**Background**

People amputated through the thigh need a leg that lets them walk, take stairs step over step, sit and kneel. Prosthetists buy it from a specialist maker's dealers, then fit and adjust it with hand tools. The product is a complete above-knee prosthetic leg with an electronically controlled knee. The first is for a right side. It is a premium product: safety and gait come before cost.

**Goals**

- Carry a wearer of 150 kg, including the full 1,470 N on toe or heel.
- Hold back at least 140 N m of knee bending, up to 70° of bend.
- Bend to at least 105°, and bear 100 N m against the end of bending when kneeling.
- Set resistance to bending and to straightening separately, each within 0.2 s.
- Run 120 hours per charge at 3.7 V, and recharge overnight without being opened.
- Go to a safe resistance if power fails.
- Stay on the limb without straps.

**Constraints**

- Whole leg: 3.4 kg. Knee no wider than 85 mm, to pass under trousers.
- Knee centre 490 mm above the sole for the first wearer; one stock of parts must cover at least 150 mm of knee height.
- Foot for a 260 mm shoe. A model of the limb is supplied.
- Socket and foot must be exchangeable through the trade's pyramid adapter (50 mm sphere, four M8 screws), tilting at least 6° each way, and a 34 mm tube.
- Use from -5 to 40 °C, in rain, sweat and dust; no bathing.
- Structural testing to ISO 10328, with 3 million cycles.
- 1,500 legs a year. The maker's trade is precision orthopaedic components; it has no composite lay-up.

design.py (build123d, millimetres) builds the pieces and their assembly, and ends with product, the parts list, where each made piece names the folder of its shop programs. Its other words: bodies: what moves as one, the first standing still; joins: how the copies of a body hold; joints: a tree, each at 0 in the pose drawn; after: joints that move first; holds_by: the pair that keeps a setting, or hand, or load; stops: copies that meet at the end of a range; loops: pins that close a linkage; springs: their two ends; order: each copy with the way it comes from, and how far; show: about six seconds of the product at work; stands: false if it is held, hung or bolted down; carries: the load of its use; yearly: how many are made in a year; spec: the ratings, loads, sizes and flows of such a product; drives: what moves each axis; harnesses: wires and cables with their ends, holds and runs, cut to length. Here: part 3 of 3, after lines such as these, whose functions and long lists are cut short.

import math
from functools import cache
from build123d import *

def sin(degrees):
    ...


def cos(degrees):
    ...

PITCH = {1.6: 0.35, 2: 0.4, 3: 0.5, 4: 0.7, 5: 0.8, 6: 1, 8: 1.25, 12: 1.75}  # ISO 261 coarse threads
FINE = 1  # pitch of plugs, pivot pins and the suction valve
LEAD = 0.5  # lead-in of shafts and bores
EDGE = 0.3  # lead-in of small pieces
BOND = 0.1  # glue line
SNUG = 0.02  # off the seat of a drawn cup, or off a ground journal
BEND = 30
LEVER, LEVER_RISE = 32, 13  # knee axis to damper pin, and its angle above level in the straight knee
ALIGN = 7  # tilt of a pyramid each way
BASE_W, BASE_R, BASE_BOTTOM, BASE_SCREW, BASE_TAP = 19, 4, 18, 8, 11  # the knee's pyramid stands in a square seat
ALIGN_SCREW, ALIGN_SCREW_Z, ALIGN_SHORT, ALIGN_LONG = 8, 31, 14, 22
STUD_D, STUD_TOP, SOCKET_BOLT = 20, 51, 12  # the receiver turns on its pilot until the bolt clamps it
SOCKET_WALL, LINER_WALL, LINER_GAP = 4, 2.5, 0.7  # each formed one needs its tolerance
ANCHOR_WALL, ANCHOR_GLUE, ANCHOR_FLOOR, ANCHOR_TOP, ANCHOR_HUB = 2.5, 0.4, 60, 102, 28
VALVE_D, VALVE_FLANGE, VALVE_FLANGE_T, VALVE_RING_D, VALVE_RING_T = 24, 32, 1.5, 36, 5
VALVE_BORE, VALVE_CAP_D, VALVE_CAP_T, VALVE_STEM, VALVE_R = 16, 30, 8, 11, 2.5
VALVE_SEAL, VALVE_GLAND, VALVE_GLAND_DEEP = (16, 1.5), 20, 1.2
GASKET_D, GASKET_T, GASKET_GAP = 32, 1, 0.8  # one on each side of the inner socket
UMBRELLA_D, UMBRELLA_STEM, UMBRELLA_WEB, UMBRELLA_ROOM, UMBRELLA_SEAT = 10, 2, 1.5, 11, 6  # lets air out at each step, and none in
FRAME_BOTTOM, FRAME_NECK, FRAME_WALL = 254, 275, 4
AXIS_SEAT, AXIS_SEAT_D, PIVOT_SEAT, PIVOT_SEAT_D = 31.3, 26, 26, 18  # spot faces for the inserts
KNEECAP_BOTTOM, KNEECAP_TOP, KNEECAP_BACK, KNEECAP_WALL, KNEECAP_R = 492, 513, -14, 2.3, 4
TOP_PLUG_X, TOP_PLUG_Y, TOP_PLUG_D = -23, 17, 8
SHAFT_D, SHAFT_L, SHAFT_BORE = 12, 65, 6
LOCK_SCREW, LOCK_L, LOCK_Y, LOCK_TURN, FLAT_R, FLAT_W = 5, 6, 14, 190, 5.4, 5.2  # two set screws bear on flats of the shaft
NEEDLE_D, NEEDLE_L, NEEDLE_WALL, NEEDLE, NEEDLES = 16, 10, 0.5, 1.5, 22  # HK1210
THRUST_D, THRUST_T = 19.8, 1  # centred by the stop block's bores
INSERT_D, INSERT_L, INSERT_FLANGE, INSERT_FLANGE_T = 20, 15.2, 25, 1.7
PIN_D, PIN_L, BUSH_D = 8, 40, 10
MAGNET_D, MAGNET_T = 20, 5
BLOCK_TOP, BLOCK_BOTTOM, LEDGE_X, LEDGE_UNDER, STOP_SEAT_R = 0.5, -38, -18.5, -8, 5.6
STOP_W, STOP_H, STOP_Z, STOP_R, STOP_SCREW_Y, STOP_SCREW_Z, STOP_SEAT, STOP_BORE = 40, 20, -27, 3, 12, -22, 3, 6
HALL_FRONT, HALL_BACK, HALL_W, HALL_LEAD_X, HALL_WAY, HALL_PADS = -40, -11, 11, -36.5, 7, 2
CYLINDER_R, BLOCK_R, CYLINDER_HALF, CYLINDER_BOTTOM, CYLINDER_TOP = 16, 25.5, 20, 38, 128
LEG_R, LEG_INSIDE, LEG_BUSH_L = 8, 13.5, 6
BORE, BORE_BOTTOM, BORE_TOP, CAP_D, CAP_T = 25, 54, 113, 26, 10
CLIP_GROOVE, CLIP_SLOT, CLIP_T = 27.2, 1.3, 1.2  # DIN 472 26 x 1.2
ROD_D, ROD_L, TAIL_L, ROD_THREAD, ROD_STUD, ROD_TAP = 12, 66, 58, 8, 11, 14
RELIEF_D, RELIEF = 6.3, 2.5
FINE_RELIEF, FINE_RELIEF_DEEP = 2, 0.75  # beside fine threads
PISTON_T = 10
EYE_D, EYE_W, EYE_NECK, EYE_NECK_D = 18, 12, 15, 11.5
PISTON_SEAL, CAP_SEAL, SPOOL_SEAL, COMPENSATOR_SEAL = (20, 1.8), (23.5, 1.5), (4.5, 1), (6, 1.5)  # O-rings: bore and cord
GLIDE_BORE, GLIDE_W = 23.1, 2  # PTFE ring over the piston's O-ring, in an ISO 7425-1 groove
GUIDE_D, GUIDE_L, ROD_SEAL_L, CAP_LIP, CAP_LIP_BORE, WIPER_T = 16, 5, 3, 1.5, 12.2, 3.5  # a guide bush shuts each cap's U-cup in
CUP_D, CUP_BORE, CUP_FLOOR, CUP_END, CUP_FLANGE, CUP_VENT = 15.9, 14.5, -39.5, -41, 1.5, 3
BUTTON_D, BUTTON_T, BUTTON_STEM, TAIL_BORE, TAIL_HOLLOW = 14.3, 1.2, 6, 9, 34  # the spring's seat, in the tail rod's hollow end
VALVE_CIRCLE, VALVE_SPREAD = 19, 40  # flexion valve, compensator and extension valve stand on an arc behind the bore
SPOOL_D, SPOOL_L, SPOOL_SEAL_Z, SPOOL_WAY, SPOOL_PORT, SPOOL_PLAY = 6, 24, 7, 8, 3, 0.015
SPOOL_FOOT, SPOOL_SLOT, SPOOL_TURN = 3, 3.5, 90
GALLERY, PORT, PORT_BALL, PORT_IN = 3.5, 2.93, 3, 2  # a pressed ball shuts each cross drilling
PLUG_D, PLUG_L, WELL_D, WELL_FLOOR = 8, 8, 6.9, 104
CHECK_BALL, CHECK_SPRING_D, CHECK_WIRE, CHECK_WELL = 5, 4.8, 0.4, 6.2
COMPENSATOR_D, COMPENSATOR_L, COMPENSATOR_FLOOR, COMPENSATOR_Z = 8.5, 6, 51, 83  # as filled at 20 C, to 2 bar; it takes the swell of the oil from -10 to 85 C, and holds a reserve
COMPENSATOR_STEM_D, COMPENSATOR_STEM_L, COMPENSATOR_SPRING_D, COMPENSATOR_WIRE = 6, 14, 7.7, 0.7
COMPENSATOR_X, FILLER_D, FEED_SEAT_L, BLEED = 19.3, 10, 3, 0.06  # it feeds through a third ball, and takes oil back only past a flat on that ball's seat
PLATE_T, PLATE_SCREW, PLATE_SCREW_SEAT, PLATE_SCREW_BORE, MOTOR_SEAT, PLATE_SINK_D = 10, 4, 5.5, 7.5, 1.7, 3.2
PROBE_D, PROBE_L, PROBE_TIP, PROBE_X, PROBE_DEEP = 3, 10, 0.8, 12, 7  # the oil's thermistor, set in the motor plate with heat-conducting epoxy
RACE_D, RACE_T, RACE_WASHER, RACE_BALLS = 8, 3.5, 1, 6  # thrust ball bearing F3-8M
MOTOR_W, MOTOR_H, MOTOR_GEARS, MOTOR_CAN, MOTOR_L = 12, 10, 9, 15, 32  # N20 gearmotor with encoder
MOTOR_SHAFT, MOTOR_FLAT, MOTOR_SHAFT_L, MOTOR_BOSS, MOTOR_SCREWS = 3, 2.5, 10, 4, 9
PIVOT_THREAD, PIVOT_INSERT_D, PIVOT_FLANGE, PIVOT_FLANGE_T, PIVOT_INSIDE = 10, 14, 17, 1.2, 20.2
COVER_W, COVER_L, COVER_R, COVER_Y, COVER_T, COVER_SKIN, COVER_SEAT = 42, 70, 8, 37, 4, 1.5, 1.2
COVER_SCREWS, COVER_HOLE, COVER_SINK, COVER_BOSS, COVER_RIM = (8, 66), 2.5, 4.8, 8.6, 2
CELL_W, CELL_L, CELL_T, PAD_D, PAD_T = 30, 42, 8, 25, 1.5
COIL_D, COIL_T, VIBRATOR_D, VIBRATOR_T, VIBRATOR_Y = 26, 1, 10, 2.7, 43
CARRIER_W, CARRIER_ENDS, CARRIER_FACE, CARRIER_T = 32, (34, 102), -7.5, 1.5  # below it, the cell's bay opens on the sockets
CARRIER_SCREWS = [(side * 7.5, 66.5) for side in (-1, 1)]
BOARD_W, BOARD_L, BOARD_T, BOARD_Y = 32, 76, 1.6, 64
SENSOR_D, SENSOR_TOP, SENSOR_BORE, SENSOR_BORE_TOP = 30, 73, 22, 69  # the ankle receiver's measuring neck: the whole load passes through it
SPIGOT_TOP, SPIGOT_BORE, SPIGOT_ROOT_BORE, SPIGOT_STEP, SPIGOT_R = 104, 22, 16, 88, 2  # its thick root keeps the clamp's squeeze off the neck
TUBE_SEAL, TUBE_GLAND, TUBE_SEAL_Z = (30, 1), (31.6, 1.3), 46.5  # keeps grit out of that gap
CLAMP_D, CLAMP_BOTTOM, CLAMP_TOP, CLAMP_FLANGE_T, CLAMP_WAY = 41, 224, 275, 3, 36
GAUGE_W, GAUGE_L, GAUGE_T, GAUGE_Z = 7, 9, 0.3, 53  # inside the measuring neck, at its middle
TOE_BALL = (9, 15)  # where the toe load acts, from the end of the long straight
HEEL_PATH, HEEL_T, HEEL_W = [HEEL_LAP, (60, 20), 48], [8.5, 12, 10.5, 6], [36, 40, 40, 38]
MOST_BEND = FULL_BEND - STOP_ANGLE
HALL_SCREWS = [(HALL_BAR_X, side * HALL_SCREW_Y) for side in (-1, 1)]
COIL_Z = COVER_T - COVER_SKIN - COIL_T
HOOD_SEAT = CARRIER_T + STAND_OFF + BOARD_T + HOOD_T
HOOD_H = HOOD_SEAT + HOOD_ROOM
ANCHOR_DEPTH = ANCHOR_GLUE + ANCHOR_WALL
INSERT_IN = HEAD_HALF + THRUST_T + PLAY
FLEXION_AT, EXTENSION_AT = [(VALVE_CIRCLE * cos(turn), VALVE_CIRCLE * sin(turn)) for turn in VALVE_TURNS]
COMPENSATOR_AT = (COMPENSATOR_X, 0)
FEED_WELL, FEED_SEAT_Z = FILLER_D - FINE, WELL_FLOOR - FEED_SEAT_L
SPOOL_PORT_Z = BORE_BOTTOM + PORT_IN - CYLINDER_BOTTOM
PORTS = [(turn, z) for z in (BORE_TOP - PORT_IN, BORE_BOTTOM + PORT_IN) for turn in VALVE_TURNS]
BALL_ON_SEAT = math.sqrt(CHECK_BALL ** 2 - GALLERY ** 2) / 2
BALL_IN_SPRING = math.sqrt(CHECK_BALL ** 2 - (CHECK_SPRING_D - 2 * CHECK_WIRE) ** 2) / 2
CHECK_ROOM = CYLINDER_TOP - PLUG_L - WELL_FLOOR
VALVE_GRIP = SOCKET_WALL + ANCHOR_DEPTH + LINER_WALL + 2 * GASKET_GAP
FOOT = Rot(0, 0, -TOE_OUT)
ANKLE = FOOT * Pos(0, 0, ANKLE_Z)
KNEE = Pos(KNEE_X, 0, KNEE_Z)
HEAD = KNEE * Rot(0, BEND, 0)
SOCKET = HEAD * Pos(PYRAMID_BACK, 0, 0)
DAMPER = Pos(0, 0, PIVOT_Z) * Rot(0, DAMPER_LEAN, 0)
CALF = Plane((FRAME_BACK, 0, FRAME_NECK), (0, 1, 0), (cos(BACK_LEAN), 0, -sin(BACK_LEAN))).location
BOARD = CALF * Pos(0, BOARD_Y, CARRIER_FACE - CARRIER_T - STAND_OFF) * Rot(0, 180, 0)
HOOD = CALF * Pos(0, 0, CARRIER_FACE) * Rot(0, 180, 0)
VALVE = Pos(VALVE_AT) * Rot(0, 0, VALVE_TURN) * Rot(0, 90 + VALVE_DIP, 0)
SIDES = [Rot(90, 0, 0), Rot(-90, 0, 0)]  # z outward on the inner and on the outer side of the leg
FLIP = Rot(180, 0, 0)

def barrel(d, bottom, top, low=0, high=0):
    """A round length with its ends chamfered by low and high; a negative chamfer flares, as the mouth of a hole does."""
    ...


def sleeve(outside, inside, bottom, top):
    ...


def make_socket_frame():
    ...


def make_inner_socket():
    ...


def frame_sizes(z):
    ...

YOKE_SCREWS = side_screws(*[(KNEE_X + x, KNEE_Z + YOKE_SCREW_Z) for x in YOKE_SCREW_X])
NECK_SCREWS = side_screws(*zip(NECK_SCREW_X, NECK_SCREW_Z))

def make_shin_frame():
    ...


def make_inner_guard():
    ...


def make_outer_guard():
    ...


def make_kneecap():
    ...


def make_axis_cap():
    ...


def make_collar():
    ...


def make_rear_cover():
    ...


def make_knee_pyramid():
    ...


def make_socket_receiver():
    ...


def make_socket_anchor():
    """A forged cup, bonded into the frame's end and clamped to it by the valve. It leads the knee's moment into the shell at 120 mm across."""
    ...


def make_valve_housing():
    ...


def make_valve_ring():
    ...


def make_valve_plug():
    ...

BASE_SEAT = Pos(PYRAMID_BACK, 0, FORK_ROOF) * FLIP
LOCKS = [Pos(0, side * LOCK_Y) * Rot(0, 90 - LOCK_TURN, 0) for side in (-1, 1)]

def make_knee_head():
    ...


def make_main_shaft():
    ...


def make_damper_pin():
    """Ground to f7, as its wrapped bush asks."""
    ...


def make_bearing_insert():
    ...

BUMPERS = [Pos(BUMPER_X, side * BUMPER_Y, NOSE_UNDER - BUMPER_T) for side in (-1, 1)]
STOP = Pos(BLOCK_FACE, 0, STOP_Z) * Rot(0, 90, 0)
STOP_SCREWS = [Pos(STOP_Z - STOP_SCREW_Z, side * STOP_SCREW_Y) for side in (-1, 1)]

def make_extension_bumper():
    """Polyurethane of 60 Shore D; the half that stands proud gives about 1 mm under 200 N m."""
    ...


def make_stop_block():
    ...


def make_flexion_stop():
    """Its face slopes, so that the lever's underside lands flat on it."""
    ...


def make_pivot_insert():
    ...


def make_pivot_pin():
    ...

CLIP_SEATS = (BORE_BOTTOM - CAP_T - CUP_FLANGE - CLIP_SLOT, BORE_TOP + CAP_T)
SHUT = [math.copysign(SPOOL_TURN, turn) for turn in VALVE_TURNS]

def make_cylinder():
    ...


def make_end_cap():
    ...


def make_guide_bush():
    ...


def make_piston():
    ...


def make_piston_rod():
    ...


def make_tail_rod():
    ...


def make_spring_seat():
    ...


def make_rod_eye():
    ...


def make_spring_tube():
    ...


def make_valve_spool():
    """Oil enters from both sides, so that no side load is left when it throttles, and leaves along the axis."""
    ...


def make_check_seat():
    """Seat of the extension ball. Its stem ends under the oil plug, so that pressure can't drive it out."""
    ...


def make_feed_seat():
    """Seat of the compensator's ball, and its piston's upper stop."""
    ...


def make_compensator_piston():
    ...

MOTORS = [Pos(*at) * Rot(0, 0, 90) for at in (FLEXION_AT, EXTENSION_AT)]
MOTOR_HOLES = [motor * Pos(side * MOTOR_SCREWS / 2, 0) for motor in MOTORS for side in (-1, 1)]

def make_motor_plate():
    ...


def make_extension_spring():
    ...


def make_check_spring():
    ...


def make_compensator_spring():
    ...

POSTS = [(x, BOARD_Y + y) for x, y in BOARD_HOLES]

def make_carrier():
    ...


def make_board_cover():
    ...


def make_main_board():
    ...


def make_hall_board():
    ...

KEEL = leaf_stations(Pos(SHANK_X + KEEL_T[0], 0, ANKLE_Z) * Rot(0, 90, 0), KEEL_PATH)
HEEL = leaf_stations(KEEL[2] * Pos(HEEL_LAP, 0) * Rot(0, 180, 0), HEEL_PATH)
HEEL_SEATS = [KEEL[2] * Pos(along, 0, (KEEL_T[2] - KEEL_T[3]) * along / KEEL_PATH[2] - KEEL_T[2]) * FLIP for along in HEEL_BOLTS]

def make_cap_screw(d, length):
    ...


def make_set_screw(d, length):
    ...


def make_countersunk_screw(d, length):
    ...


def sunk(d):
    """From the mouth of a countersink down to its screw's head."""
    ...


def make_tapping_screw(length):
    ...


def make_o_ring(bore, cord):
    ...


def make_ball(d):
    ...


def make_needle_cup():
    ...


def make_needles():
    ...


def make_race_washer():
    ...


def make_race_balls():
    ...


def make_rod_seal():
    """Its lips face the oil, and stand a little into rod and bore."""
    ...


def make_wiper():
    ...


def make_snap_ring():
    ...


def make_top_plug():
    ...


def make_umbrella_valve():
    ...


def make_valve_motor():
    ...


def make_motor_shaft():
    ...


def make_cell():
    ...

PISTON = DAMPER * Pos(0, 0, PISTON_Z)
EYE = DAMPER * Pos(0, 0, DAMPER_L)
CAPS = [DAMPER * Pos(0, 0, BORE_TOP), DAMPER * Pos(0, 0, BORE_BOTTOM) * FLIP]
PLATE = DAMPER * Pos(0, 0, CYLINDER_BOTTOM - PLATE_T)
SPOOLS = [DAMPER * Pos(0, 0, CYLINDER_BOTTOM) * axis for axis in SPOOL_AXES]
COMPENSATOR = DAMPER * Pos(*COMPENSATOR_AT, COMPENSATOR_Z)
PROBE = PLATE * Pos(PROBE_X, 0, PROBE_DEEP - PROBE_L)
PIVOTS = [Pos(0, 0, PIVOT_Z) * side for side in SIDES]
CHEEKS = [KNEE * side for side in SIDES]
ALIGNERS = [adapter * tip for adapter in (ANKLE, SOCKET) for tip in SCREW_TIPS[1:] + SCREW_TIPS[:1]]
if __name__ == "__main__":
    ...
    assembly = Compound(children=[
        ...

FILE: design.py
        Pos() * make_shin_frame(),  # Shin frame-1
        Pos() * make_collar(),  # Collar-1
        Pos() * make_inner_guard(),  # Inner guard-1
        Pos() * make_outer_guard(),  # Outer guard-1
        Pos() * make_kneecap(),  # Kneecap-1
        *[Pos(TOP_PLUG_X, side * TOP_PLUG_Y, KNEECAP_TOP) * make_top_plug() for side in (-1, 1)],  # Top plug
        *[cheek * Pos(0, 0, AXIS_SEAT + INSERT_FLANGE_T) * make_axis_cap() for cheek in CHEEKS],  # Axis cap
        *[cheek * make_bearing_insert() for cheek in CHEEKS],  # Bearing insert
        *[cheek * Pos(0, 0, INSERT_IN + EDGE + NEEDLE_L / 2) * make_needle_cup() for cheek in CHEEKS],  # Bearing cup
        *[cheek * Pos(0, 0, INSERT_IN + EDGE + NEEDLE_L / 2) * make_needles() for cheek in CHEEKS],  # Bearing needles
        *[cheek * Pos(0, 0, INSERT_IN - THRUST_T) * sleeve(THRUST_D, SHAFT_D + 0.2, 0, THRUST_T) for cheek in CHEEKS],  # Thrust washer
        KNEE * make_stop_block(),  # Stop block-1
        *[KNEE * place * make_extension_bumper() for place in BUMPERS],  # Extension bumper
        KNEE * STOP * make_flexion_stop(),  # Flexion stop-1
        *[KNEE * STOP * place * Pos(0, 0, STOP_SEAT) * make_cap_screw(3, 8) for place in STOP_SCREWS],  # Stop screw
        KNEE * Pos(0, 0, BLOCK_TOP) * make_hall_board(),  # Hall board-1
        *[KNEE * Pos(*at, BLOCK_TOP + BOARD_T) * make_cap_screw(2, 6) for at in HALL_SCREWS],  # Hall screw
        HEAD * make_knee_head(),  # Knee head-1
        SOCKET * make_knee_pyramid(),  # Knee pyramid-1
        HEAD * BASE_SEAT * sunk(BASE_SCREW) * make_countersunk_screw(BASE_SCREW, 16),  # Pyramid screw-1
        HEAD * Rot(0, -LOCK_TURN, 0) * SIDES[0] * make_main_shaft(),  # Main shaft-1
        *[HEAD * lock * Pos(0, 0, FLAT_R + LOCK_L) * make_set_screw(LOCK_SCREW, LOCK_L) for lock in LOCKS],  # Shaft screw
        CHEEKS[0] * sleeve(MAGNET_D, SHAFT_D + BOND, -MAGNET_T / 2, MAGNET_T / 2),  # Ring magnet-1
        EYE * SIDES[0] * make_damper_pin(),  # Damper pin-1
        *[pivot * make_pivot_insert() for pivot in PIVOTS],  # Pivot insert
        *[pivot * make_pivot_pin() for pivot in PIVOTS],  # Pivot pin
        DAMPER * make_cylinder(),  # Cylinder-1
        *[pivot * Pos(0, 0, CYLINDER_HALF - EDGE - LEG_BUSH_L) * sleeve(BUSH_D, PIN_D + SNUG, 0, LEG_BUSH_L) for pivot in PIVOTS],  # Pivot bush
        *[cap * make_end_cap() for cap in CAPS],  # End cap
        *[cap * Pos(0, 0, CAP_T / 2) * make_o_ring(*CAP_SEAL) for cap in CAPS],  # Cap seal
        *[cap * Pos(0, 0, CAP_T - CAP_LIP - ROD_SEAL_L) * make_rod_seal() for cap in CAPS],  # Rod seal
        *[cap * make_guide_bush() for cap in CAPS],  # Guide bush
        DAMPER * Pos(0, 0, CYLINDER_TOP - WIPER_T) * make_wiper(),  # Wiper-1
        *[DAMPER * Pos(0, 0, z + (CLIP_SLOT - CLIP_T) / 2) * make_snap_ring() for z in CLIP_SEATS[::-1]],  # Snap ring
        PISTON * make_piston(),  # Piston-1
        PISTON * Pos(0, 0, PISTON_T / 2) * make_o_ring(*PISTON_SEAL),  # Piston seal-1
        PISTON * Pos(0, 0, (PISTON_T - GLIDE_W) / 2) * sleeve(BORE, GLIDE_BORE, 0, GLIDE_W),  # Glide ring-1
        PISTON * Pos(0, 0, PISTON_T) * make_piston_rod(),  # Piston rod-1
        PISTON * make_tail_rod(),  # Tail rod-1
        PISTON * Pos(0, 0, -TAIL_L) * make_spring_seat(),  # Spring seat-1
        EYE * make_rod_eye(),  # Rod eye-1
        EYE * SIDES[0] * Pos(0, 0, -EYE_W / 2) * sleeve(BUSH_D, PIN_D + SNUG, 0, EYE_W),  # Eye bush-1
        DAMPER * make_spring_tube(),  # Spring tube-1
        DAMPER * Pos(0, 0, CUP_FLOOR) * make_extension_spring(),  # Extension spring-1
        *[spool * make_valve_spool() for spool in SPOOLS],  # Valve spool
        *[spool * Pos(0, 0, SPOOL_SEAL_Z) * make_o_ring(*SPOOL_SEAL) for spool in SPOOLS],  # Spool seal
        *[spool * Pos(0, 0, -SPOOL_FOOT - RACE_T) * make_race_washer() for spool in SPOOLS],  # Race washer
        *[spool * Pos(0, 0, -SPOOL_FOOT - RACE_T) * make_race_balls() for spool in SPOOLS],  # Race balls
        COMPENSATOR * Pos(0, 0, COMPENSATOR_L / 2) * make_o_ring(*COMPENSATOR_SEAL),  # Compensator seal-1
        COMPENSATOR * make_compensator_piston(),  # Compensator piston-1
        DAMPER * Pos(*COMPENSATOR_AT, COMPENSATOR_FLOOR) * make_compensator_spring(),  # Compensator spring-1
        DAMPER * Pos(*FLEXION_AT, WELL_FLOOR + BALL_ON_SEAT) * make_ball(CHECK_BALL),  # Check ball-1
        DAMPER * Pos(*EXTENSION_AT, WELL_FLOOR - BALL_ON_SEAT) * make_ball(CHECK_BALL),  # Check ball-2
        DAMPER * Pos(*COMPENSATOR_AT, WELL_FLOOR + BALL_ON_SEAT) * make_ball(CHECK_BALL),  # Check ball-3
        DAMPER * Pos(*FLEXION_AT, WELL_FLOOR + BALL_ON_SEAT + BALL_IN_SPRING) * make_check_spring(),  # Check spring-1
        DAMPER * Pos(*EXTENSION_AT, WELL_FLOOR - CHECK_ROOM) * make_check_spring(),  # Check spring-2
        DAMPER * Pos(*COMPENSATOR_AT, WELL_FLOOR + BALL_ON_SEAT + BALL_IN_SPRING) * make_check_spring(),  # Check spring-3
        DAMPER * Rot(0, 0, VALVE_SPREAD) * Pos(VALVE_CIRCLE, 0, WELL_FLOOR) * make_check_seat(),  # Check seat-1
        DAMPER * Pos(*COMPENSATOR_AT, FEED_SEAT_Z) * make_feed_seat(),  # Feed seat-1
        *[DAMPER * Pos(*at, CYLINDER_TOP) * make_set_screw(PLUG_D, PLUG_L) for at in (FLEXION_AT, EXTENSION_AT)],  # Oil plug
        DAMPER * Pos(*COMPENSATOR_AT, CYLINDER_TOP) * make_set_screw(FILLER_D, PLUG_L),  # Filler plug-1
        *[DAMPER * Rot(0, 0, turn) * Pos(BLOCK_R - PORT_BALL / 2, 0, z) * make_ball(PORT_BALL) for turn, z in PORTS],  # Sealing ball
        PLATE * make_motor_plate(),  # Motor plate-1
        PLATE * Pos(*COMPENSATOR_AT, PLATE_SCREW_SEAT) * FLIP * make_cap_screw(PLATE_SCREW, 12),  # Plate screw-1
        *[PLATE * motor * make_valve_motor() for motor in MOTORS],  # Valve motor
        *[spool * Pos(0, 0, -PLATE_T) * Rot(0, 0, 90) * make_motor_shaft() for spool in SPOOLS],  # Motor shaft
        *[PLATE * hole * Pos(0, 0, MOTOR_SEAT) * make_cap_screw(1.6, 3) for hole in MOTOR_HOLES],  # Motor screw
        PROBE * barrel(PROBE_D, 0, PROBE_L, 0, PROBE_TIP),  # Oil thermistor-1
        CALF * make_carrier(),  # Carrier-1
        *[CALF * Pos(*at) * make_tapping_screw(9.5) for at in CARRIER_SCREWS],  # Carrier screw
        BOARD * make_main_board(),  # Main board-1
        HOOD * make_board_cover(),  # Board cover-1
        *[HOOD * Pos(*at, HOOD_SEAT) * make_tapping_screw(6.5) for at in POSTS],  # Board screw
        CALF * Pos(0, COVER_Y, CARRIER_FACE) * make_cell(),  # Cell-1
        HOOD * Pos(0, VIBRATOR_Y, HOOD_H) * barrel(VIBRATOR_D, 0, VIBRATOR_T, 0, EDGE),  # Vibrator-1
        CALF * Pos(0, COVER_Y, COIL_Z) * sleeve(COIL_D, COIL_D / 3, 0, COIL_T),  # Charging coil-1
        CALF * Pos(0, COVER_Y, COIL_Z - PAD_T) * barrel(PAD_D, 0, PAD_T),  # Cell pad-1
        CALF * make_rear_cover(),  # Rear cover-1
        *[CALF * Pos(0, y, COVER_SEAT) * make_tapping_screw(6.5) for y in COVER_SCREWS],  # Cover screw
        SOCKET * make_socket_receiver(),  # Socket receiver-1
        SOCKET * make_socket_anchor(),  # Socket anchor-1
        SOCKET * Pos(0, 0, ANCHOR_FLOOR) * sunk(SOCKET_BOLT) * make_countersunk_screw(SOCKET_BOLT, 20),  # Socket bolt-1
        SOCKET * make_socket_frame(),  # Socket frame-1
        SOCKET * make_inner_socket(),  # Inner socket-1
        SOCKET * VALVE * make_valve_housing(),  # Valve housing-1
        *[SOCKET * VALVE * Pos(0, 0, z - (GASKET_T + GASKET_GAP) / 2) * sleeve(GASKET_D, VALVE_D, 0, GASKET_T) for z in (-SOCKET_WALL - ANCHOR_DEPTH, GASKET_GAP - VALVE_GRIP)],  # Valve gasket
        SOCKET * VALVE * make_valve_ring(),  # Valve ring-1
        SOCKET * VALVE * Pos(0, 0, VALVE_RING_T - VALVE_GLAND_DEEP / 2) * make_o_ring(*VALVE_SEAL),  # Valve seal-1
        SOCKET * VALVE * Pos(0, 0, VALVE_RING_T) * make_valve_plug(),  # Valve plug-1
        SOCKET * VALVE * Pos(0, 0, VALVE_RING_T + UMBRELLA_SEAT) * make_umbrella_valve(),  # Umbrella valve-1
    ])


def at(place, x=0, y=0, z=0):
    return [round(v, 3) for v in (place * Pos(x, y, z)).position]


def way(place, x=0, y=0, z=1):
    return [round(v, 5) for v in (place * Pos(x, y, z)).position - place.position]


def copies(*names, count=1):
    return [f"{name}-{k + 1}" for name in names for k in range(count)]


def pairs(*names):
    return copies(*names, count=2)


def thread(male, d, pitch, bottom, top):
    return {"male": male, "d": d, "pitch": pitch, "from": [0, 0, bottom], "to": [0, 0, top]}


def put(names, side, travel):
    return {"put": [names] if isinstance(names, str) else names, "from": side, "travel": travel}


def from_both_sides(*names, travel=30):
    return [put([f"{name}-{k}" for name in names], side, travel) for k, side in ((1, INNER), (2, OUTER))]


UP, DOWN, BACK, INNER, OUTER = [0, 0, 1], [0, 0, -1], [1, 0, 0], [0, -1, 0], [0, 1, 0]
ROD_UP, ROD_DOWN = way(DAMPER), way(DAMPER, z=-1)
FROM_INSIDE = [way(SOCKET * VALVE, z=-40), way(SOCKET, z=400)]
GREY, PALE = "#545754 plastic", "#787e79 plastic"
ALLOY, TITANIUM, STAINLESS, STEEL = "aluminium 7075-T6", "titanium grade 5", "stainless steel 303", "alloy steel 42CrMo4"
MADE = {
    "Foot shell": ("foam", "#c9a17e plastic"), "Sole": ("foam", "#c9a17e plastic"),  # self-skinning polyurethane; 20 mm of it cushion the heel
    "Keel spring": (ALLOY, "black paint"), "Heel spring": (ALLOY, "black paint"), "Heel wedge": ("rubber NR", "black rubber"), "Foot adapter": (ALLOY, "black anodised"),
    "Foot pyramid": (STEEL, "nickel"), "Knee pyramid": (STEEL, "nickel"),
    "Ankle receiver": (TITANIUM, "titanium"), "Socket receiver": (TITANIUM, "titanium"),
    "Socket anchor": (ALLOY, "aluminium"),
    "Sensor tube": (ALLOY, "aluminium"), "Tube clamp": (ALLOY, "aluminium"), "Shin frame": ("PA6-GF30", "#22201d plastic"),
    "Collar": ("PC-ABS", GREY), "Kneecap": ("PC-ABS", GREY), "Axis cap": ("TPU", GREY), "Rear cover": ("PC-ABS", "#403f46 plastic"),
    "Carrier": ("PC-ABS", "black plastic"), "Board cover": ("PC-ABS", "black plastic"), "Inner guard": ("rubber EPDM", GREY), "Outer guard": ("rubber EPDM", GREY),
    "Bearing insert": (STAINLESS, "stainless steel"), "Pivot insert": ("phosphor bronze", "nickel"), "Pivot pin": (STEEL, "nickel"),
    "Stop block": (ALLOY, "aluminium"), "Extension bumper": ("TPU", "black rubber"), "Flexion stop": ("acetal (POM)", "black plastic"),
    "Knee head": (ALLOY, "dark grey anodised"), "Main shaft": ("bearing steel 100Cr6", "bright steel"), "Damper pin": ("bearing steel 100Cr6", "bright steel"),
    "Cylinder": (ALLOY, "aluminium"), "End cap": (ALLOY, "aluminium"), "Piston": (ALLOY, "aluminium"), "Guide bush": ("phosphor bronze", "bronze"),
    "Spring tube": (ALLOY, "aluminium"), "Spring seat": ("acetal (POM)", "white plastic"), "Motor plate": (ALLOY, "aluminium"),
    "Piston rod": (STEEL, "chrome"), "Tail rod": (STEEL, "chrome"), "Rod eye": (STEEL, "blackened steel"),
    "Valve spool": ("stainless steel 420", "stainless steel"), "Check seat": ("brass C360", "brass"), "Feed seat": ("brass C360", "brass"), "Compensator piston": ("brass C360", "brass"),
    "Extension spring": ("spring steel", "steel"), "Check spring": ("spring steel", "steel"), "Compensator spring": ("spring steel", "steel"),
    "Main board": ("FR4", "green"), "Hall board": ("FR4", "green"),
    "Socket frame": ("PC", "#141416 plastic"), "Inner socket": ("LDPE", "#e4e8e2 plastic"),
    "Valve housing": ("aluminium 6061-T6", "aluminium"), "Valve ring": ("aluminium 6061-T6", "grey anodised"), "Valve plug": ("acetal (POM)", PALE),
}
THREADS = {
    "Valve housing": [thread(True, VALVE_D, FINE, -FINE_RELIEF / 2, VALVE_RING_T), thread(False, VALVE_BORE, FINE, -VALVE_GRIP - VALVE_FLANGE_T, VALVE_RING_T - VALVE_GLAND_DEEP)],
    "Valve ring": [thread(False, VALVE_D, FINE, 0, VALVE_RING_T - EDGE)],
    "Valve plug": [thread(True, VALVE_BORE, FINE, -VALVE_STEM, -1.5 * FINE_RELIEF - LEAD)],
    "Pivot insert": [thread(False, PIVOT_THREAD, FINE, PIVOT_INSIDE, PIVOT_SEAT + PIVOT_FLANGE_T)],
    "Pivot pin": [thread(True, PIVOT_THREAD, FINE, PIVOT_INSIDE + BOND, PIVOT_SEAT - EDGE)],
    "Piston rod": [thread(True, ROD_THREAD, PITCH[ROD_THREAD], -PISTON_T - ROD_STUD, -PISTON_T - RELIEF / 2), thread(False, ROD_THREAD, PITCH[ROD_THREAD], ROD_L - ROD_TAP, ROD_L)],
    "Tail rod": [thread(False, ROD_THREAD, PITCH[ROD_THREAD], -ROD_TAP, 0)],
    "Rod eye": [thread(True, ROD_THREAD, PITCH[ROD_THREAD], -EYE_NECK - ROD_STUD, -EYE_NECK - RELIEF)],
}
GEARMOTOR = "micro metal gear motor N20, 3 V, 100 rpm, 0.6 A at stall, Hall encoder"
BEARING, RACE = "drawn cup needle bearing HK1210, 12 x 16 x 10", "miniature thrust ball bearing F3-8M, 3 x 8 x 3.5, 590 N static"
BOUGHT = {
    "Heel screw": {"bought": "ISO10642 M6x20"}, "Shank bolt": {"bought": "ISO4762 M8x30", "finish": "zinc steel"}, "Shank washer": {"bought": "ISO7089 M8"},
    "Alignment screw": {"bought": "ISO4026 M8x14", "finish": "zinc steel"}, "Long alignment screw": {"bought": "ISO4026 M8x22", "finish": "blackened steel"},
    "Clamp screw": {"bought": "ISO4762 M5x25"}, "Stop screw": {"bought": "ISO4762 M3x8"}, "Hall screw": {"bought": "ISO4762 M2x6"},
    "Plate screw": {"bought": "ISO4762 M4x12"}, "Motor screw": {"bought": "ISO4762 M1.6x3"},
    "Frame screw": {"bought": "ISO10642 M4x10"}, "Pyramid screw": {"bought": "ISO10642 M8x16"}, "Socket bolt": {"bought": "ISO10642 M12x20"},
    "Shaft screw": {"bought": "ISO4026 M5x6"}, "Pyramid dowel": {"bought": "ISO2338 5x30"},
    "Board screw": {"bought": "TAPPING 2.2x6.5"}, "Cover screw": {"bought": "TAPPING 2.2x6.5"}, "Carrier screw": {"bought": "TAPPING 2.2x9.5"},
    "Check ball": {"bought": "BALL 5"}, "Sealing ball": {"bought": "BALL 3"},
    **{name: {"bought": "ORING {}x{}".format(*size), "material": "rubber NBR"} for name, size in
       (("Compensator seal", COMPENSATOR_SEAL), ("Piston seal", PISTON_SEAL), ("Spool seal", SPOOL_SEAL), ("Tube seal", TUBE_SEAL), ("Valve seal", VALVE_SEAL))},
    "Cap seal": {"bought": "ORING {}x{}".format(*CAP_SEAL), "material": "rubber NBR 90 Shore A"},
    **{name: {"bought": f"taper screw plug DIN906 M{d}x1, steel, hexagon socket {d // 2}", "material": "mild steel S235", "finish": "zinc steel", "grams": grams,
              "threads": [thread(True, d, FINE, 0, -PLUG_L)]} for name, d, grams in (("Oil plug", PLUG_D, 2.5), ("Filler plug", FILLER_D, 3.8))},
    "Rod seal": {"bought": "U-cup rod seal 12 x 16 x 3, polyurethane 92 Shore A, 350 bar", "material": "TPU", "finish": "black rubber", "grams": 0.3},
    "Wiper": {"bought": "metal-cased rod wiper 12 x 26 x 3.5, nitrile lip", "material": "rubber NBR", "finish": "black rubber", "grams": 3},
    "Glide ring": {"bought": "piston glide ring 25 x 23.1 x 2, bronze-filled PTFE", "material": "PTFE", "finish": "bronze", "grams": 0.4, "flexible": True},
    "Race washer": {"bought": RACE, "material": "bearing steel 100Cr6", "finish": "bright steel", "grams": 0.3},
    "Race balls": {"bought": RACE, "material": "bearing steel 100Cr6", "finish": "bright steel", "grams": 0.5},
    "Snap ring": {"bought": "bore circlip DIN 472 26 x 1.2, groove 27.2 x 1.3", "material": "spring steel", "finish": "blackened steel", "grams": 1.6, "flexible": True},
    "Eye bush": {"bought": "wrapped composite bush 8 x 10 x 12", "material": "steel strip with bronze and PTFE lining", "finish": "bronze", "grams": 2.5},
    "Pivot bush": {"bought": "wrapped composite bush 8 x 10 x 6", "material": "steel strip with bronze and PTFE lining", "finish": "bronze", "grams": 1.3},
    "Bearing cup": {"bought": BEARING, "material": "case-hardened sheet steel", "finish": "bright steel", "grams": 2.5},
    "Bearing needles": {"bought": BEARING, "material": "bearing steel 100Cr6", "finish": "bright steel", "grams": 2.1},
    "Thrust washer": {"bought": "ptfe washer 12.2 x 20 x 1", "material": "PTFE", "finish": "white plastic", "grams": 0.4},
    "Valve gasket": {"bought": "flat sealing washer 24 x 32 x 1, self-adhesive", "material": "rubber NBR", "finish": "black rubber", "grams": 0.4},
    "Umbrella valve": {"bought": "umbrella check valve 10 mm, for a 2 mm hole in a 1.5 mm seat", "material": "silicone", "finish": PALE, "grams": 0.1},
    "Cell pad": {"bought": "round foam pad 25 x 1.5, self-adhesive", "material": "foam", "finish": "black rubber", "grams": 0.2},
    "Top plug": {"bought": "hole plug 8 mm, flat head 11, panel 0.8 to 2.5", "material": "pa66", "finish": "black plastic", "grams": 0.3},
    "Ring magnet": {"bought": "ring magnet 20 x 12 x 5, magnetised across, neodymium", "material": "neodymium", "finish": "nickel", "grams": 7.5},
    "Valve motor": {"bought": GEARMOTOR, "material": "steel", "finish": "zinc steel", "grams": 10.5,
                    "threads": [{"male": False, "d": 1.6, "pitch": PITCH[1.6], "from": [x, 0, 0], "to": [x, 0, -2]} for x in (-MOTOR_SCREWS / 2, MOTOR_SCREWS / 2)]},
    "Motor shaft": {"bought": GEARMOTOR, "material": "steel", "finish": "steel", "grams": 1},
    "Oil thermistor": {"bought": "NTC thermistor probe 3 x 10 with leads, 10 kohm 1%, B 3435, -40 to 125 C", "material": "copper", "finish": "nickel", "grams": 0.3},
    "Cell": {"bought": "lithium pouch cell 803040, 3.7 V, 1 Ah, 2 A, with protection board and thermistor", "material": "cell in aluminium foil", "finish": "aluminium", "grams": 20},
    "Vibrator": {"bought": "coin vibrator 10 x 2.7, 3 V, 80 mA", "material": "steel", "finish": "nickel", "grams": 1},
    "Charging coil": {"bought": "wireless charging coil 26 x 1 on ferrite, 12 uH, 5 V 0.5 A", "material": "copper", "finish": "copper", "grams": 3},
    "Strain gauge": {"bought": "foil strain gauge, full bridge, 4 x 1000 ohm, with solder tabs", "material": "polyimide", "finish": "#c07a20 plastic", "grams": 0.03},
}
FRAME_SCREW_COPIES = copies("Frame screw", count=len(NECK_SCREWS + YOKE_SCREWS))
ALIGNER_COPIES = copies("Alignment screw", count=7) + ["Long alignment screw-1"]
ALIGNER_JOINTS = [f"{adapter} screw {side}" for adapter in ("ankle", "socket") for side in ("outer", "front", "inner", "back")]
OIL_BAR = 200  # brakes the knee on stairs with 225 N m at 45 degrees of bend and 160 N m at 70, and with 80 N m at 90, where the seat takes over
STANCE = 70  # at this turn of the flexion spool, 100 N m bend the knee by about 50 degrees a second
BACKED_OFF = 1260  # three and a half turns give a pyramid its whole tilt
RATED = 1470  # N, a wearer of 150 kg
LEG_LINE = [-sin(BEND / 2), 0, -cos(BEND / 2)]  # from the hip to the foot
# Threads in metal are set with threadlocker, but for those of the suction valve; alignment screws take 15 N m, the pyramid screw 30 N m, and the socket bolt 90 N m

ORDER = [
    {"group": "piston", "steps": [
        {"put": ["Piston rod-1"]}, put("Piston-1", ROD_DOWN, 30), put("Tail rod-1", ROD_DOWN, 20), put("Piston seal-1", ROD_DOWN, 80), put("Glide ring-1", ROD_DOWN, 80)]},  # stretched on over a cone, then sized
    *[{"group": name, "steps": [{"put": [f"End cap-{k}"]}, *[put(f"{part}-{k}", side, 15) for part in ("Cap seal", "Rod seal", "Guide bush")]]}
      for name, k, side in (("upper cap", 1, ROD_DOWN), ("lower cap", 2, ROD_UP))],
    {"group": "flexion spool", "steps": [{"put": ["Valve spool-1"]}, put("Spool seal-1", ROD_UP, 20)]},
    {"group": "extension spool", "steps": [{"put": ["Valve spool-2"]}, put("Spool seal-2", ROD_UP, 20)]},
    {"group": "compensator", "steps": [{"put": ["Compensator piston-1"]}, put("Compensator seal-1", ROD_UP, 10)]},
    {"group": "servos", "steps": [
        {"put": ["Motor plate-1"]}, put(["Valve motor-1", "Motor shaft-1"], ROD_DOWN, 20), put(["Valve motor-2", "Motor shaft-2"], ROD_DOWN, 20),
        put(copies("Motor screw", count=4), ROD_UP, 15), *[put([f"Race washer-{k}", f"Race balls-{k}"], ROD_UP, 15) for k in (1, 2)], put("Oil thermistor-1", ROD_DOWN, 45)]},
    {"group": "head", "steps": [{"put": ["Knee head-1"]}, put("Knee pyramid-1", way(HEAD), 15), put("Pyramid screw-1", way(HEAD, z=-1), 45)]},
    {"group": "damper", "steps": [
        {"put": ["Cylinder-1"]}, *from_both_sides("Pivot bush"),
        *[put(f"Sealing ball-{k + 1}", way(DAMPER, cos(turn), sin(turn), 0), 10) for k, (turn, _) in enumerate(PORTS)],
        put("@piston", ROD_UP, 140), put("@upper cap", ROD_UP, 60), put("Snap ring-1", ROD_UP, 50), put("Wiper-1", ROD_UP, 50),  # each cap's seal goes in oiled
        put("@lower cap", ROD_DOWN, 80), put("Spring seat-1", ROD_DOWN, 50), put("Extension spring-1", ROD_DOWN, 60), put("Spring tube-1", ROD_DOWN, 90), put("Snap ring-2", ROD_DOWN, 90),
        put(["@flexion spool"], ROD_DOWN, 80), put(["@extension spool"], ROD_DOWN, 80), put("@servos", ROD_DOWN, 90), put("Plate screw-1", ROD_DOWN, 60),
        put(["Check ball-1", "Check spring-2", "Compensator spring-1"], ROD_UP, 80), put(["Check spring-1", "Check ball-2"], ROD_UP, 50),
        put("@compensator", ROD_UP, 70), put(["Check seat-1", "Feed seat-1"], ROD_UP, 40), put("Check ball-3", ROD_UP, 40), put("Check spring-3", ROD_UP, 40),
        put(pairs("Oil plug") + ["Filler plug-1"], ROD_UP, 20),
        put("Rod eye-1", ROD_UP, 20), put("Eye bush-1", INNER, 20), put("@head", way(HEAD, -1, 0, 0), 60), put("Damper pin-1", INNER, 60)]},
    {"group": "electronics", "steps": [
        {"put": ["Carrier-1"]}, put("Main board-1", way(BOARD), 15), put("Board cover-1", way(BOARD), 15), put(copies("Board screw", count=4), way(BOARD), 15),
        put("Vibrator-1", way(BOARD), 15)]},
    {"group": "angle sensor", "steps": [{"put": ["Hall board-1"]}]},
    {"group": "stops", "steps": [
        {"put": ["Stop block-1"]}, put(pairs("Extension bumper"), UP, 20), put("@angle sensor", UP, 20), put(pairs("Hall screw"), UP, 15),
        put("Flexion stop-1", BACK, 45), put(pairs("Stop screw"), BACK, 45)]},
    {"group": "cover", "steps": [{"put": ["Rear cover-1"]}, put("Charging coil-1", way(BOARD), 15), put("Cell pad-1", way(BOARD), 15)]},
    {"group": "ankle sensor", "steps": [{"put": ["Ankle receiver-1"]}, put(pairs("Strain gauge"), DOWN, 50)]},

    # The epoxy is spread in the tube above its seat, so that the spigot pushes the excess away from the neck; the adapter is then calibrated under load
    {"group": "tube adapter", "steps": [{"put": ["Sensor tube-1"]}, put("Tube seal-1", DOWN, 10), put("@ankle sensor", DOWN, 70)]},
    {"group": "foot adapter", "steps": [{"put": ["Foot adapter-1"]}, put("Foot pyramid-1", UP, 25), put("Pyramid dowel-1", way(FOOT, 1, 0, 0), 40)]},
    {"group": "shell", "steps": [{"put": ["Foot shell-1"]}, put("Sole-1", DOWN, 30)]},
    {"group": "foot", "steps": [
        {"put": ["Keel spring-1"]}, put("Heel spring-1", way(FOOT * KEEL[2]), 20), put(pairs("Heel screw"), way(FOOT * HEEL_SEATS[0]), 25), put("Heel wedge-1", way(FOOT, 1, 0, 0), 80),
        put("@shell", DOWN, 90),
        put("@foot adapter", way(FOOT, -1, 0, 0), 40), put(pairs("Shank washer"), way(FOOT, 1, 0, 0), 20), put(pairs("Shank bolt"), way(FOOT, 1, 0, 0), 40)]},
    {"group": "valve body", "steps": [{"put": ["Valve housing-1"]}, put("Valve gasket-2", way(SOCKET * VALVE), 20)]},
    {"group": "valve insert", "steps": [{"put": ["Valve plug-1"]}, put("Umbrella valve-1", way(SOCKET * VALVE), 10)]},
    {"group": "socket", "steps": [
        {"put": ["Socket frame-1"]}, put("Socket anchor-1", way(SOCKET), 400), put("Socket receiver-1", way(SOCKET, z=-1), 25),
        put("Socket bolt-1", way(SOCKET), 400),  # the knee axis is set square to the socket here, before the bolt is drawn tight
        {"put": ["Valve gasket-1"], "path": FROM_INSIDE}, put("Inner socket-1", way(SOCKET, -0.02, 0, 1), 400),
        {"put": ["@valve body"], "path": FROM_INSIDE},
        put("Valve ring-1", way(SOCKET * VALVE), 15), put("Valve seal-1", way(SOCKET * VALVE), 15), put("@valve insert", way(SOCKET * VALVE), 20)]},
    {"put": ["Shin frame-1"]}, put("Tube clamp-1", DOWN, 70),
    {"put": ["@electronics"], "path": [way(CALF, 0, 0, -3), way(CALF, 0, 130, 0)]}, put(pairs("Carrier screw"), way(CALF), 20),
    {"put": ["@stops"], "from": UP, "travel": 80},
    *from_both_sides("Pivot insert"), *from_both_sides("Thrust washer"), *from_both_sides("Bearing insert"), *from_both_sides("Bearing cup", "Bearing needles"),
    put(FRAME_SCREW_COPIES[::2], INNER, 20), put(FRAME_SCREW_COPIES[1::2], OUTER, 20),
    {"put": ["@damper"], "from": ROD_UP, "travel": 260},
    *from_both_sides("Pivot pin"),
    {"put": ["Ring magnet-1"], "path": [[0, 0, -LEVER], [0, ROD_D, 0], [70, 0, 0]]},  # bonded so that the sensor reads no field at half of the full bend
    put("Main shaft-1", INNER, 80), put(pairs("Shaft screw"), way(HEAD * LOCKS[0]), 20),
    put("Cell-1", way(CALF), 20), put("@cover", way(CALF), 20), put(pairs("Cover screw"), way(CALF), 20),
    put("Inner guard-1", INNER, 40), put("Outer guard-1", OUTER, 40), put("Kneecap-1", UP, 30), put(pairs("Top plug"), UP, 15), *from_both_sides("Axis cap"),
    put(pairs("Clamp screw"), OUTER, 30), put("Collar-1", DOWN, 60), put("@tube adapter", DOWN, 60),  # the toe-out is set here, before the clamp is drawn shut
    put("@foot", DOWN, 30), put("@socket", way(SOCKET), 30),
    *[put(screw, way(tip), 25) for screw, tip in zip(ALIGNER_COPIES, ALIGNERS)],
]


def main_socket(reference, **more):
    return {"board": "Main board-1", "ref": reference, **more}


def lead(copy, place, out, row, pitch, by="lead"):
    return {"on": copy, "by": by, "at": place, "out": out, "row": row, "pitch": pitch}


def harness(name, after, unit, board, run, size, wires, holds=None):
    """Wires from pin to like pin, each with its net, colour and amps."""
    return {"name": name, "after": after, "ends": {"unit": unit, "board": board}, "holds": holds or {}, "runs": [run],
            "wires": [[net, f"unit.{k + 1}", f"board.{k + 1}", f"{size} {colour}", amps] for k, (net, colour, amps) in enumerate(wires)]}


def motor_wires(end, net, first):
    wires = [(net + "_P", "red", 0.3), (ENCODERS, "black", 0.01), (net + "_A", "yellow", 0.001), (net + "_B", "green", 0.001), ("GND", "blue", 0.01), (net + "_N", "white", 0.3)]
    return [[name, f"{end}.{k + 1}", "grounds.1" if name == "GND" else f"board.{first + k}", f"AWG32 silicone {colour}", amps] for k, (name, colour, amps) in enumerate(wires)]


def calf_harness(name, after, start, turns, socket, length, size, wires):
    """It leaves downward, and turns up into a socket on the board's lower edge, so that water drips off it."""
    return harness(name + " lead", after, lead(name + "-1", at(CALF, *start), way(CALF, 0, -1, 0), OUTER, 1), socket,
                   ["unit", length, *[at(CALF, *turn) for turn in turns], "board"], size, wires)


def side_tape(x, z, along):
    return {"by": "tape", "on": "Shin frame-1", "at": [x, round(frame_sizes(z)[2] - FRAME_WALL - 1.1, 1), z], "along": along, "after": "@stops"}


SENSE, ENCODERS, TUBE_PLUG_Z = "+3V3_SENSE", "+3V3_COUNT", 246
TUBE_COIL = [at(Rot(0, 0, 90 * k), 0, 10, z) for k, z in enumerate((243, 256, 260, 260, 258, 255, 252, 249, 246, 243))]
BRIDGE = [("HEEL_P", "white", 0.001), ("HEEL_N", "grey", 0.001), (SENSE, "red", 0.007), ("GND", "black", 0.007), ("TOE_N", "blue", 0.001), ("TOE_P", "green", 0.001)]
# Rails: VBAT, 3.7 V from the 1 Ah cell through a 2 A fuse, charged with 0.25 A by a Qi receiver that the cell's thermistor stops; a 0.47 F reserve stands behind it
# Three regulators of 0.5 A: +3V3; +3V3_SENSE, on for each sample; +3V3_COUNT for the encoders, on from before a move until the motors rest
# Valve motors, 0.84 A each at stall on a full cell: one 1.8 A DRV8837 bridge each, with their encoders on the processor, by the motor lead
# Knee angle: an analogue input, by the angle lead. Strain gauges: two full bridges on two INA333, by the tube lead and its pigtail. Vibrator: a MOSFET. Buzzer: on the board
# Both spools are homed on their stops at each start. If the cell runs low or is cut off, the reserve turns the flexion spool to its stance setting and sounds the buzzer
# Oil temperature: a thermistor on an analogue input, by the motor lead. From 70 C the vibrator warns; from 80 C the flexion spool shuts once the knee is straight, until the oil has cooled
HARNESSES = [
    # One plug serves both motors and the thermistor, whose grounds are spliced, and is reached through the cell's bay. The lead hangs in a loop under the damper's pivot, which turns 13 degrees
    {"name": "Motor lead", "after": "@damper",
     "ends": {**{name: lead(f"Valve motor-{k + 1}", at(PLATE * MOTORS[k], 0, -4.4, -MOTOR_GEARS - MOTOR_CAN - 3), ROD_DOWN, INNER, 1) for k, name in enumerate(("flexion", "extension"))},
              "oil": lead("Oil thermistor-1", at(PROBE), ROD_DOWN, INNER, 1), "board": main_socket("J1"),
              "grounds": {"by": "splice", "body": "cylinder", "at": at(PLATE, FLEXION_AT[0], 0, -MOTOR_GEARS - MOTOR_CAN), "along": ROD_DOWN}},
     "holds": {"fork": {"at": at(CALF, 1.4, 13, -11), "along": way(CALF, 0, 2, 1)}},
     "runs": [["flexion", 42, [20, -9, 284], "fork"], ["extension", 42, [20, 10, 284], "fork"], ["oil", 22, "grounds"], ["grounds", 42, [19, 0, 285], "fork"], ["fork", 12, "board"]],
     "wires": motor_wires("flexion", "FLEX", 1) + motor_wires("extension", "EXT", 7)
     + [["OIL", "oil.1", "board.11", "AWG32 silicone grey", 0.001], ["GND", "oil.2", "grounds.1", "AWG32 silicone grey", 0.001], ["GND", "grounds.1", "board.5", "AWG32 silicone blue", 0.02]]},
    calf_harness("Vibrator", "Vibrator-1", (0, VIBRATOR_Y - VIBRATOR_D / 2, CARRIER_FACE - HOOD_H - 1), [(-6, 20, -18)], main_socket("J6", keyed="natural housing"), 42, "AWG32 PTFE",
                 [("+3V3", "red", 0.08), ("VIBRATOR", "blue", 0.08)]),
    # Cell and coil are plugged in through the open bay, before they are laid in it
    calf_harness("Cell", "Main shaft-1", (-4, COVER_Y - CELL_L / 2, CARRIER_FACE + 1), [(-6, 3, -8), (-13, 4, -11)], main_socket("J5"), 55, "AWG30 silicone",
                 [*[("CELL", "red", 0.9)] * 2, ("NTC", "white", 0.001), *[("GND", "black", 0.9)] * 2]),
    calf_harness("Charging coil", "Main shaft-1", (5, COVER_Y - 12, COIL_Z + EDGE), [(6, 14.5, -3), (7, 4, -8), (13, 5, -11)], main_socket("J7", keyed="black housing"), 70, "AWG30 silicone",
                 [("AC2", "black", 0.5), ("COIL", "grey", 0.5)]),
    harness("Angle lead", "Hall board-1", {"board": "Hall board-1", "ref": "J1", "out": DOWN}, main_socket("J4", after="@stops"),
            {"via": ["unit", 95, at(KNEE, HALL_LEAD_X, 0, BLOCK_BOTTOM - 2), "front", 72, "back", 100, at(CALF, 20, 50, -15), at(CALF, 19, 22, -15), "board"], "cover": "twisted"}, "AWG32 PTFE",
            [("GND", "black", 0.004), (SENSE, "red", 0.004), ("ANGLE", "white", 0.001)], {"front": side_tape(-6, 420, [1, 0, -1]), "back": side_tape(34, 368, [0.3, 0, -1])}),
    # The slack of these two lies coiled in the tube, so that the plugs come out between collar and tube when that is drawn off
    harness("Tube pigtail", "@electronics", {"by": "PicoBlade 6", "at": [0, 0, TUBE_PLUG_Z], "out": UP, "row": OUTER, "mates": "Tube lead.plug"}, main_socket("J3"),
            {"via": ["unit", 105, [-6, 5, 259], [3, 9, 263], [13, 0, CLAMP_TOP - 3], [18, 0, CLAMP_TOP + 10], "board"], "cover": "twisted"}, "AWG32 PTFE", BRIDGE),
    # It reaches out of the uncut tube, and is fast to the receiver only; with its plug it is pushed down into the spigot while the tube is cut
    {"name": "Tube lead", "after": "Strain gauge-2",
     "ends": {"plug": {"by": "PicoBlade 6", "at": [0, 0, TUBE_PLUG_Z], "out": DOWN, "row": OUTER, "mates": "Tube pigtail.unit"},
              **{name: lead(f"Strain gauge-{k}", at(ANKLE, side * (SENSOR_BORE / 2 - 2 * GAUGE_T), 0, GAUGE_Z + 1), way(ANKLE, -side, 0, -0.3), way(ANKLE, 0, 1, 0), 1.2, "solder")
                 for name, k, side in (("heel", 1, 1), ("toe", 2, -1))}},
     "holds": {"dab": {"by": "glue", "on": "Ankle receiver-1", "at": at(ANKLE, 0, SPIGOT_ROOT_BORE / 2 - 1.4, SPIGOT_STEP - 6), "along": UP},
               "fork": {"at": at(ANKLE, 0, 3, GAUGE_Z + 6), "along": way(ANKLE, 0, 1, 3)}},
     "runs": [["heel", 16, "fork"], ["toe", 16, "fork"], ["fork", 24, "dab"], {"via": ["dab", 235, *TUBE_COIL, [-5, -6, 238], [0, -6, 231], "plug"], "cover": "twisted"}],
     "wires": [[net, f"plug.{k + 1}", tab, f"AWG32 PTFE {colour}", amps]
               for k, ((net, colour, amps), tab) in enumerate(zip(BRIDGE, ("heel.2", "heel.3", "heel.1", "toe.4", "toe.3", "toe.2")))]
     + [[SENSE, "heel.1", "toe.1", "AWG32 PTFE red", 0.004], ["GND", "toe.4", "heel.4", "AWG32 PTFE black", 0.004]]},
]

product = {
    "name": "Above-knee prosthetic leg with microprocessor hydraulic knee",
    "yearly": 1500,
    "pieces": {**{name: {"folder": name.lower().replace(" ", "_"), "material": material, "finish": finish, "threads": THREADS.get(name, [])} for name, (material, finish) in MADE.items()}, **BOUGHT},
    "bodies": {
        "shin": copies("Ankle receiver", "Sensor tube", "Tube seal", "Tube clamp", "Shin frame", "Collar", "Inner guard", "Outer guard", "Kneecap", "Stop block", "Flexion stop", "Hall board",
                       "Carrier", "Main board", "Board cover", "Cell", "Cell pad", "Vibrator", "Charging coil", "Rear cover") + copies("Board screw", count=4) + FRAME_SCREW_COPIES
        + pairs("Strain gauge", "Clamp screw", "Top plug", "Axis cap", "Bearing insert", "Bearing cup", "Thrust washer", "Extension bumper", "Stop screw", "Hall screw",
                "Pivot insert", "Pivot pin", "Cover screw", "Carrier screw"),
        "foot": copies("Foot shell", "Sole", "Keel spring", "Heel spring", "Heel wedge", "Foot adapter", "Foot pyramid", "Pyramid dowel") + pairs("Heel screw", "Shank washer", "Shank bolt"),
        # The cages of the needle and thrust bearings run at about half their shaft's speed
        "head": copies("Knee head", "Knee pyramid", "Pyramid screw", "Main shaft", "Ring magnet", "Damper pin") + pairs("Shaft screw", "Bearing needles"),
        "socket": copies("Socket receiver", "Socket anchor", "Socket bolt", "Socket frame", "Inner socket", "Valve housing", "Valve ring", "Valve seal", "Valve plug", "Umbrella valve")
        + pairs("Valve gasket"),
        "cylinder": copies("Cylinder", "Wiper", "Spring tube", "Extension spring", "Compensator spring", "Check seat", "Feed seat", "Filler plug", "Motor plate", "Plate screw", "Oil thermistor")
        + pairs("Pivot bush", "End cap", "Cap seal", "Rod seal", "Guide bush", "Snap ring", "Oil plug", "Valve motor", "Race washer")
        + copies("Check ball", "Check spring", count=3) + copies("Motor screw", count=4) + copies("Sealing ball", count=len(PORTS)),
        "rod": copies("Piston", "Piston seal", "Glide ring", "Piston rod", "Tail rod", "Spring seat", "Rod eye", "Eye bush"),
        "compensator": ["Compensator piston-1", "Compensator seal-1"],
        "flexion spool": ["Valve spool-1", "Spool seal-1", "Motor shaft-1", "Race balls-1"],
        "extension spool": ["Valve spool-2", "Spool seal-2", "Motor shaft-2", "Race balls-2"],
        **{joint: [screw] for joint, screw in zip(ALIGNER_JOINTS, ALIGNER_COPIES)},
    },
    "joins": [
        ["Heel wedge-1", "Heel spring-1", "glue"], ["Sole-1", "Foot shell-1", "glue"], ["Foot shell-1", "Heel spring-1", "snap"],
        ["Foot pyramid-1", "Foot adapter-1", "glue"], ["Pyramid dowel-1", "Foot adapter-1", "press"],
        ["Ankle receiver-1", "Sensor tube-1", "glue"], ["Tube clamp-1", "Sensor tube-1", "clamp"],
        *[[gauge, "Ankle receiver-1", "glue"] for gauge in pairs("Strain gauge")],
        *[[part, "Shin frame-1", "glue"] for part in copies("Tube clamp", "Stop block", "Inner guard", "Outer guard", "Kneecap", "Collar") + pairs("Bearing insert", "Pivot insert")],
        *[[f"{part}-{k}", f"Bearing insert-{k}", join] for part, join in (("Bearing cup", "press"), ("Axis cap", "snap")) for k in (1, 2)],
        *[[plug, "Kneecap-1", "snap"] for plug in pairs("Top plug")],
        *[[part, "Stop block-1", "glue"] for part in pairs("Extension bumper", "Bearing insert")],
        ["Knee pyramid-1", "Knee head-1", "glue"], ["Damper pin-1", "Knee head-1", "press"], ["Ring magnet-1", "Main shaft-1", "glue"], ["Eye bush-1", "Rod eye-1", "press"],
        *[[part, "Cylinder-1", "press"] for part in copies("Wiper", "Check seat", "Feed seat") + pairs("Pivot bush") + copies("Sealing ball", count=len(PORTS))],
        *[[f"Guide bush-{k}", f"End cap-{k}", "press"] for k in (1, 2)], ["Oil thermistor-1", "Motor plate-1", "glue"],
        ["Cell pad-1", "Charging coil-1", "glue"], ["Vibrator-1", "Board cover-1", "glue"], ["Charging coil-1", "Rear cover-1", "glue"],
        ["Socket anchor-1", "Socket frame-1", "glue"], ["Valve gasket-1", "Socket anchor-1", "glue"], ["Valve gasket-2", "Valve housing-1", "glue"],
        ["Umbrella valve-1", "Valve plug-1", "snap"],
    ],
    "joints": [
        {"name": "ankle pyramid", "type": "ball", "on": "shin", "moves": "foot", "at": at(ANKLE), "axis": UP, "range": dict.fromkeys(("tilt", "lean", "turn"), [-ALIGN, ALIGN]),
         "after": {joint: BACKED_OFF for joint in ALIGNER_JOINTS[:4]}, "holds_by": ["Alignment screw-2", "Foot pyramid-1"]},
        {"name": "knee", "type": "hinge", "on": "shin", "moves": "head", "at": at(KNEE), "axis": OUTER, "range": [-BEND, MOST_BEND - BEND], "holds_by": "load"},
        {"name": "socket pyramid", "type": "ball", "on": "head", "moves": "socket", "at": at(SOCKET), "axis": way(SOCKET), "range": dict.fromkeys(("tilt", "lean", "turn"), [-ALIGN, ALIGN]),
         "after": {joint: BACKED_OFF for joint in ALIGNER_JOINTS[4:]}, "holds_by": ["Alignment screw-6", "Knee pyramid-1"]},
        {"name": "damper pivot", "type": "hinge", "on": "shin", "moves": "cylinder", "at": at(DAMPER), "axis": OUTER},
        {"name": "piston", "type": "slide", "on": "cylinder", "moves": "rod", "at": at(PISTON), "axis": ROD_UP},
        {"name": "oil volume", "type": "slide", "on": "cylinder", "moves": "compensator", "at": at(COMPENSATOR), "axis": ROD_UP,
         "range": [COMPENSATOR_FLOOR + COMPENSATOR_STEM_L - COMPENSATOR_Z, FEED_SEAT_Z - COMPENSATOR_Z - COMPENSATOR_L], "holds_by": "load"},
        *[{"name": f"{name} valve", "type": "hinge", "on": "cylinder", "moves": f"{name} spool", "at": at(spool), "axis": ROD_UP, "range": sorted([0, shut])}
          for name, spool, shut in zip(("flexion", "extension"), SPOOLS, SHUT)],
        *[{"name": joint, "type": "screw", "on": "shin" if k < 4 else "socket", "moves": joint, "at": at(tip), "axis": way(tip), "pitch": PITCH[ALIGN_SCREW], "range": [0, BACKED_OFF]}
          for k, (joint, tip) in enumerate(zip(ALIGNER_JOINTS, ALIGNERS))],
    ],
    "loops": [{"between": ["rod", "head"], "at": at(EYE), "axis": OUTER}],
    "stops": [{"joint": "knee", "at": -BEND, "between": ["Knee head-1", "Extension bumper-1"]}, {"joint": "knee", "at": MOST_BEND - BEND, "between": ["Knee head-1", "Flexion stop-1"]},
              *[{"joint": f"{name} valve", "at": end, "between": [spool, "Motor plate-1"]} for name, spool, shut in zip(("flexion", "extension"), pairs("Valve spool"), SHUT) for end in (0, shut)]],
    "springs": [{"copy": "Extension spring-1", "from": ["cylinder", at(DAMPER, z=CUP_FLOOR)], "to": ["rod", at(PISTON, z=-TAIL_L - BUTTON_T)]},
                {"copy": "Compensator spring-1", "from": ["cylinder", at(DAMPER, *COMPENSATOR_AT, COMPENSATOR_FLOOR)], "to": ["compensator", at(COMPENSATOR)]}],
    # The wearer moves the knee; the motors only set the two throttles
    "drives": [{"joint": f"{name} valve", "by": [f"Valve motor-{k}", f"Motor shaft-{k}"], "rated": 0.03, "peak": 0.09, "speed": 600, "brake": False}
               for k, name in ((1, "flexion"), (2, "extension"))],
    "harnesses": HARNESSES,
    "order": ORDER,
    "show": [
        {"move": {"knee": -BEND, "flexion valve": -STANCE}, "seconds": 0.7},
        {"move": {"knee": 15 - BEND}, "seconds": 0.5},
        {"move": {"knee": -BEND, "flexion valve": 0}, "seconds": 0.5},
        {"move": {"knee": 65 - BEND}, "seconds": 0.7},
        {"move": {"knee": -BEND, "extension valve": 50}, "seconds": 0.7},
        {"move": {"knee": 90 - BEND, "flexion valve": 10 - STANCE, "extension valve": 0}, "seconds": 1.3},
        {"move": {"knee": MOST_BEND - BEND - 5, "flexion valve": 0}, "seconds": 0.6},
        {"move": {"knee": 0}, "seconds": 1.2},
    ],
    "carries": [{"on": ["Inner socket-1"], "newtons": RATED, "way": LEG_LINE}],  # spread over its whole inside, and borne by the frame behind it
    "stands": False,
    "spec": {"grams": 3400, "volts": 3.7, "run_hours": 120,
             "loads": [{"in": "Cylinder-1", "bar": OIL_BAR},
                       {"on": "Keel spring-1", "newtons": RATED, "way": UP, "at": at(FOOT * KEEL[-3], *TOE_BALL, -LEAD)},
                       {"on": "Heel spring-1", "newtons": RATED, "way": UP, "at": at(FOOT * HEEL[-1], z=-HEEL_T[-1])}],
             "flows": [{"of": "oil", "bar": OIL_BAR, "in": at(spool, 9, 0, SPOOL_PORT_Z), "out": at(spool, z=2 * SPOOL_L),
                        "open": {f"{name} valve": 0}, "shut": dict(zip(("flexion valve", "extension valve"), SHUT)), "bore": 2.5} for name, spool in zip(("flexion", "extension"), SPOOLS)]},
}
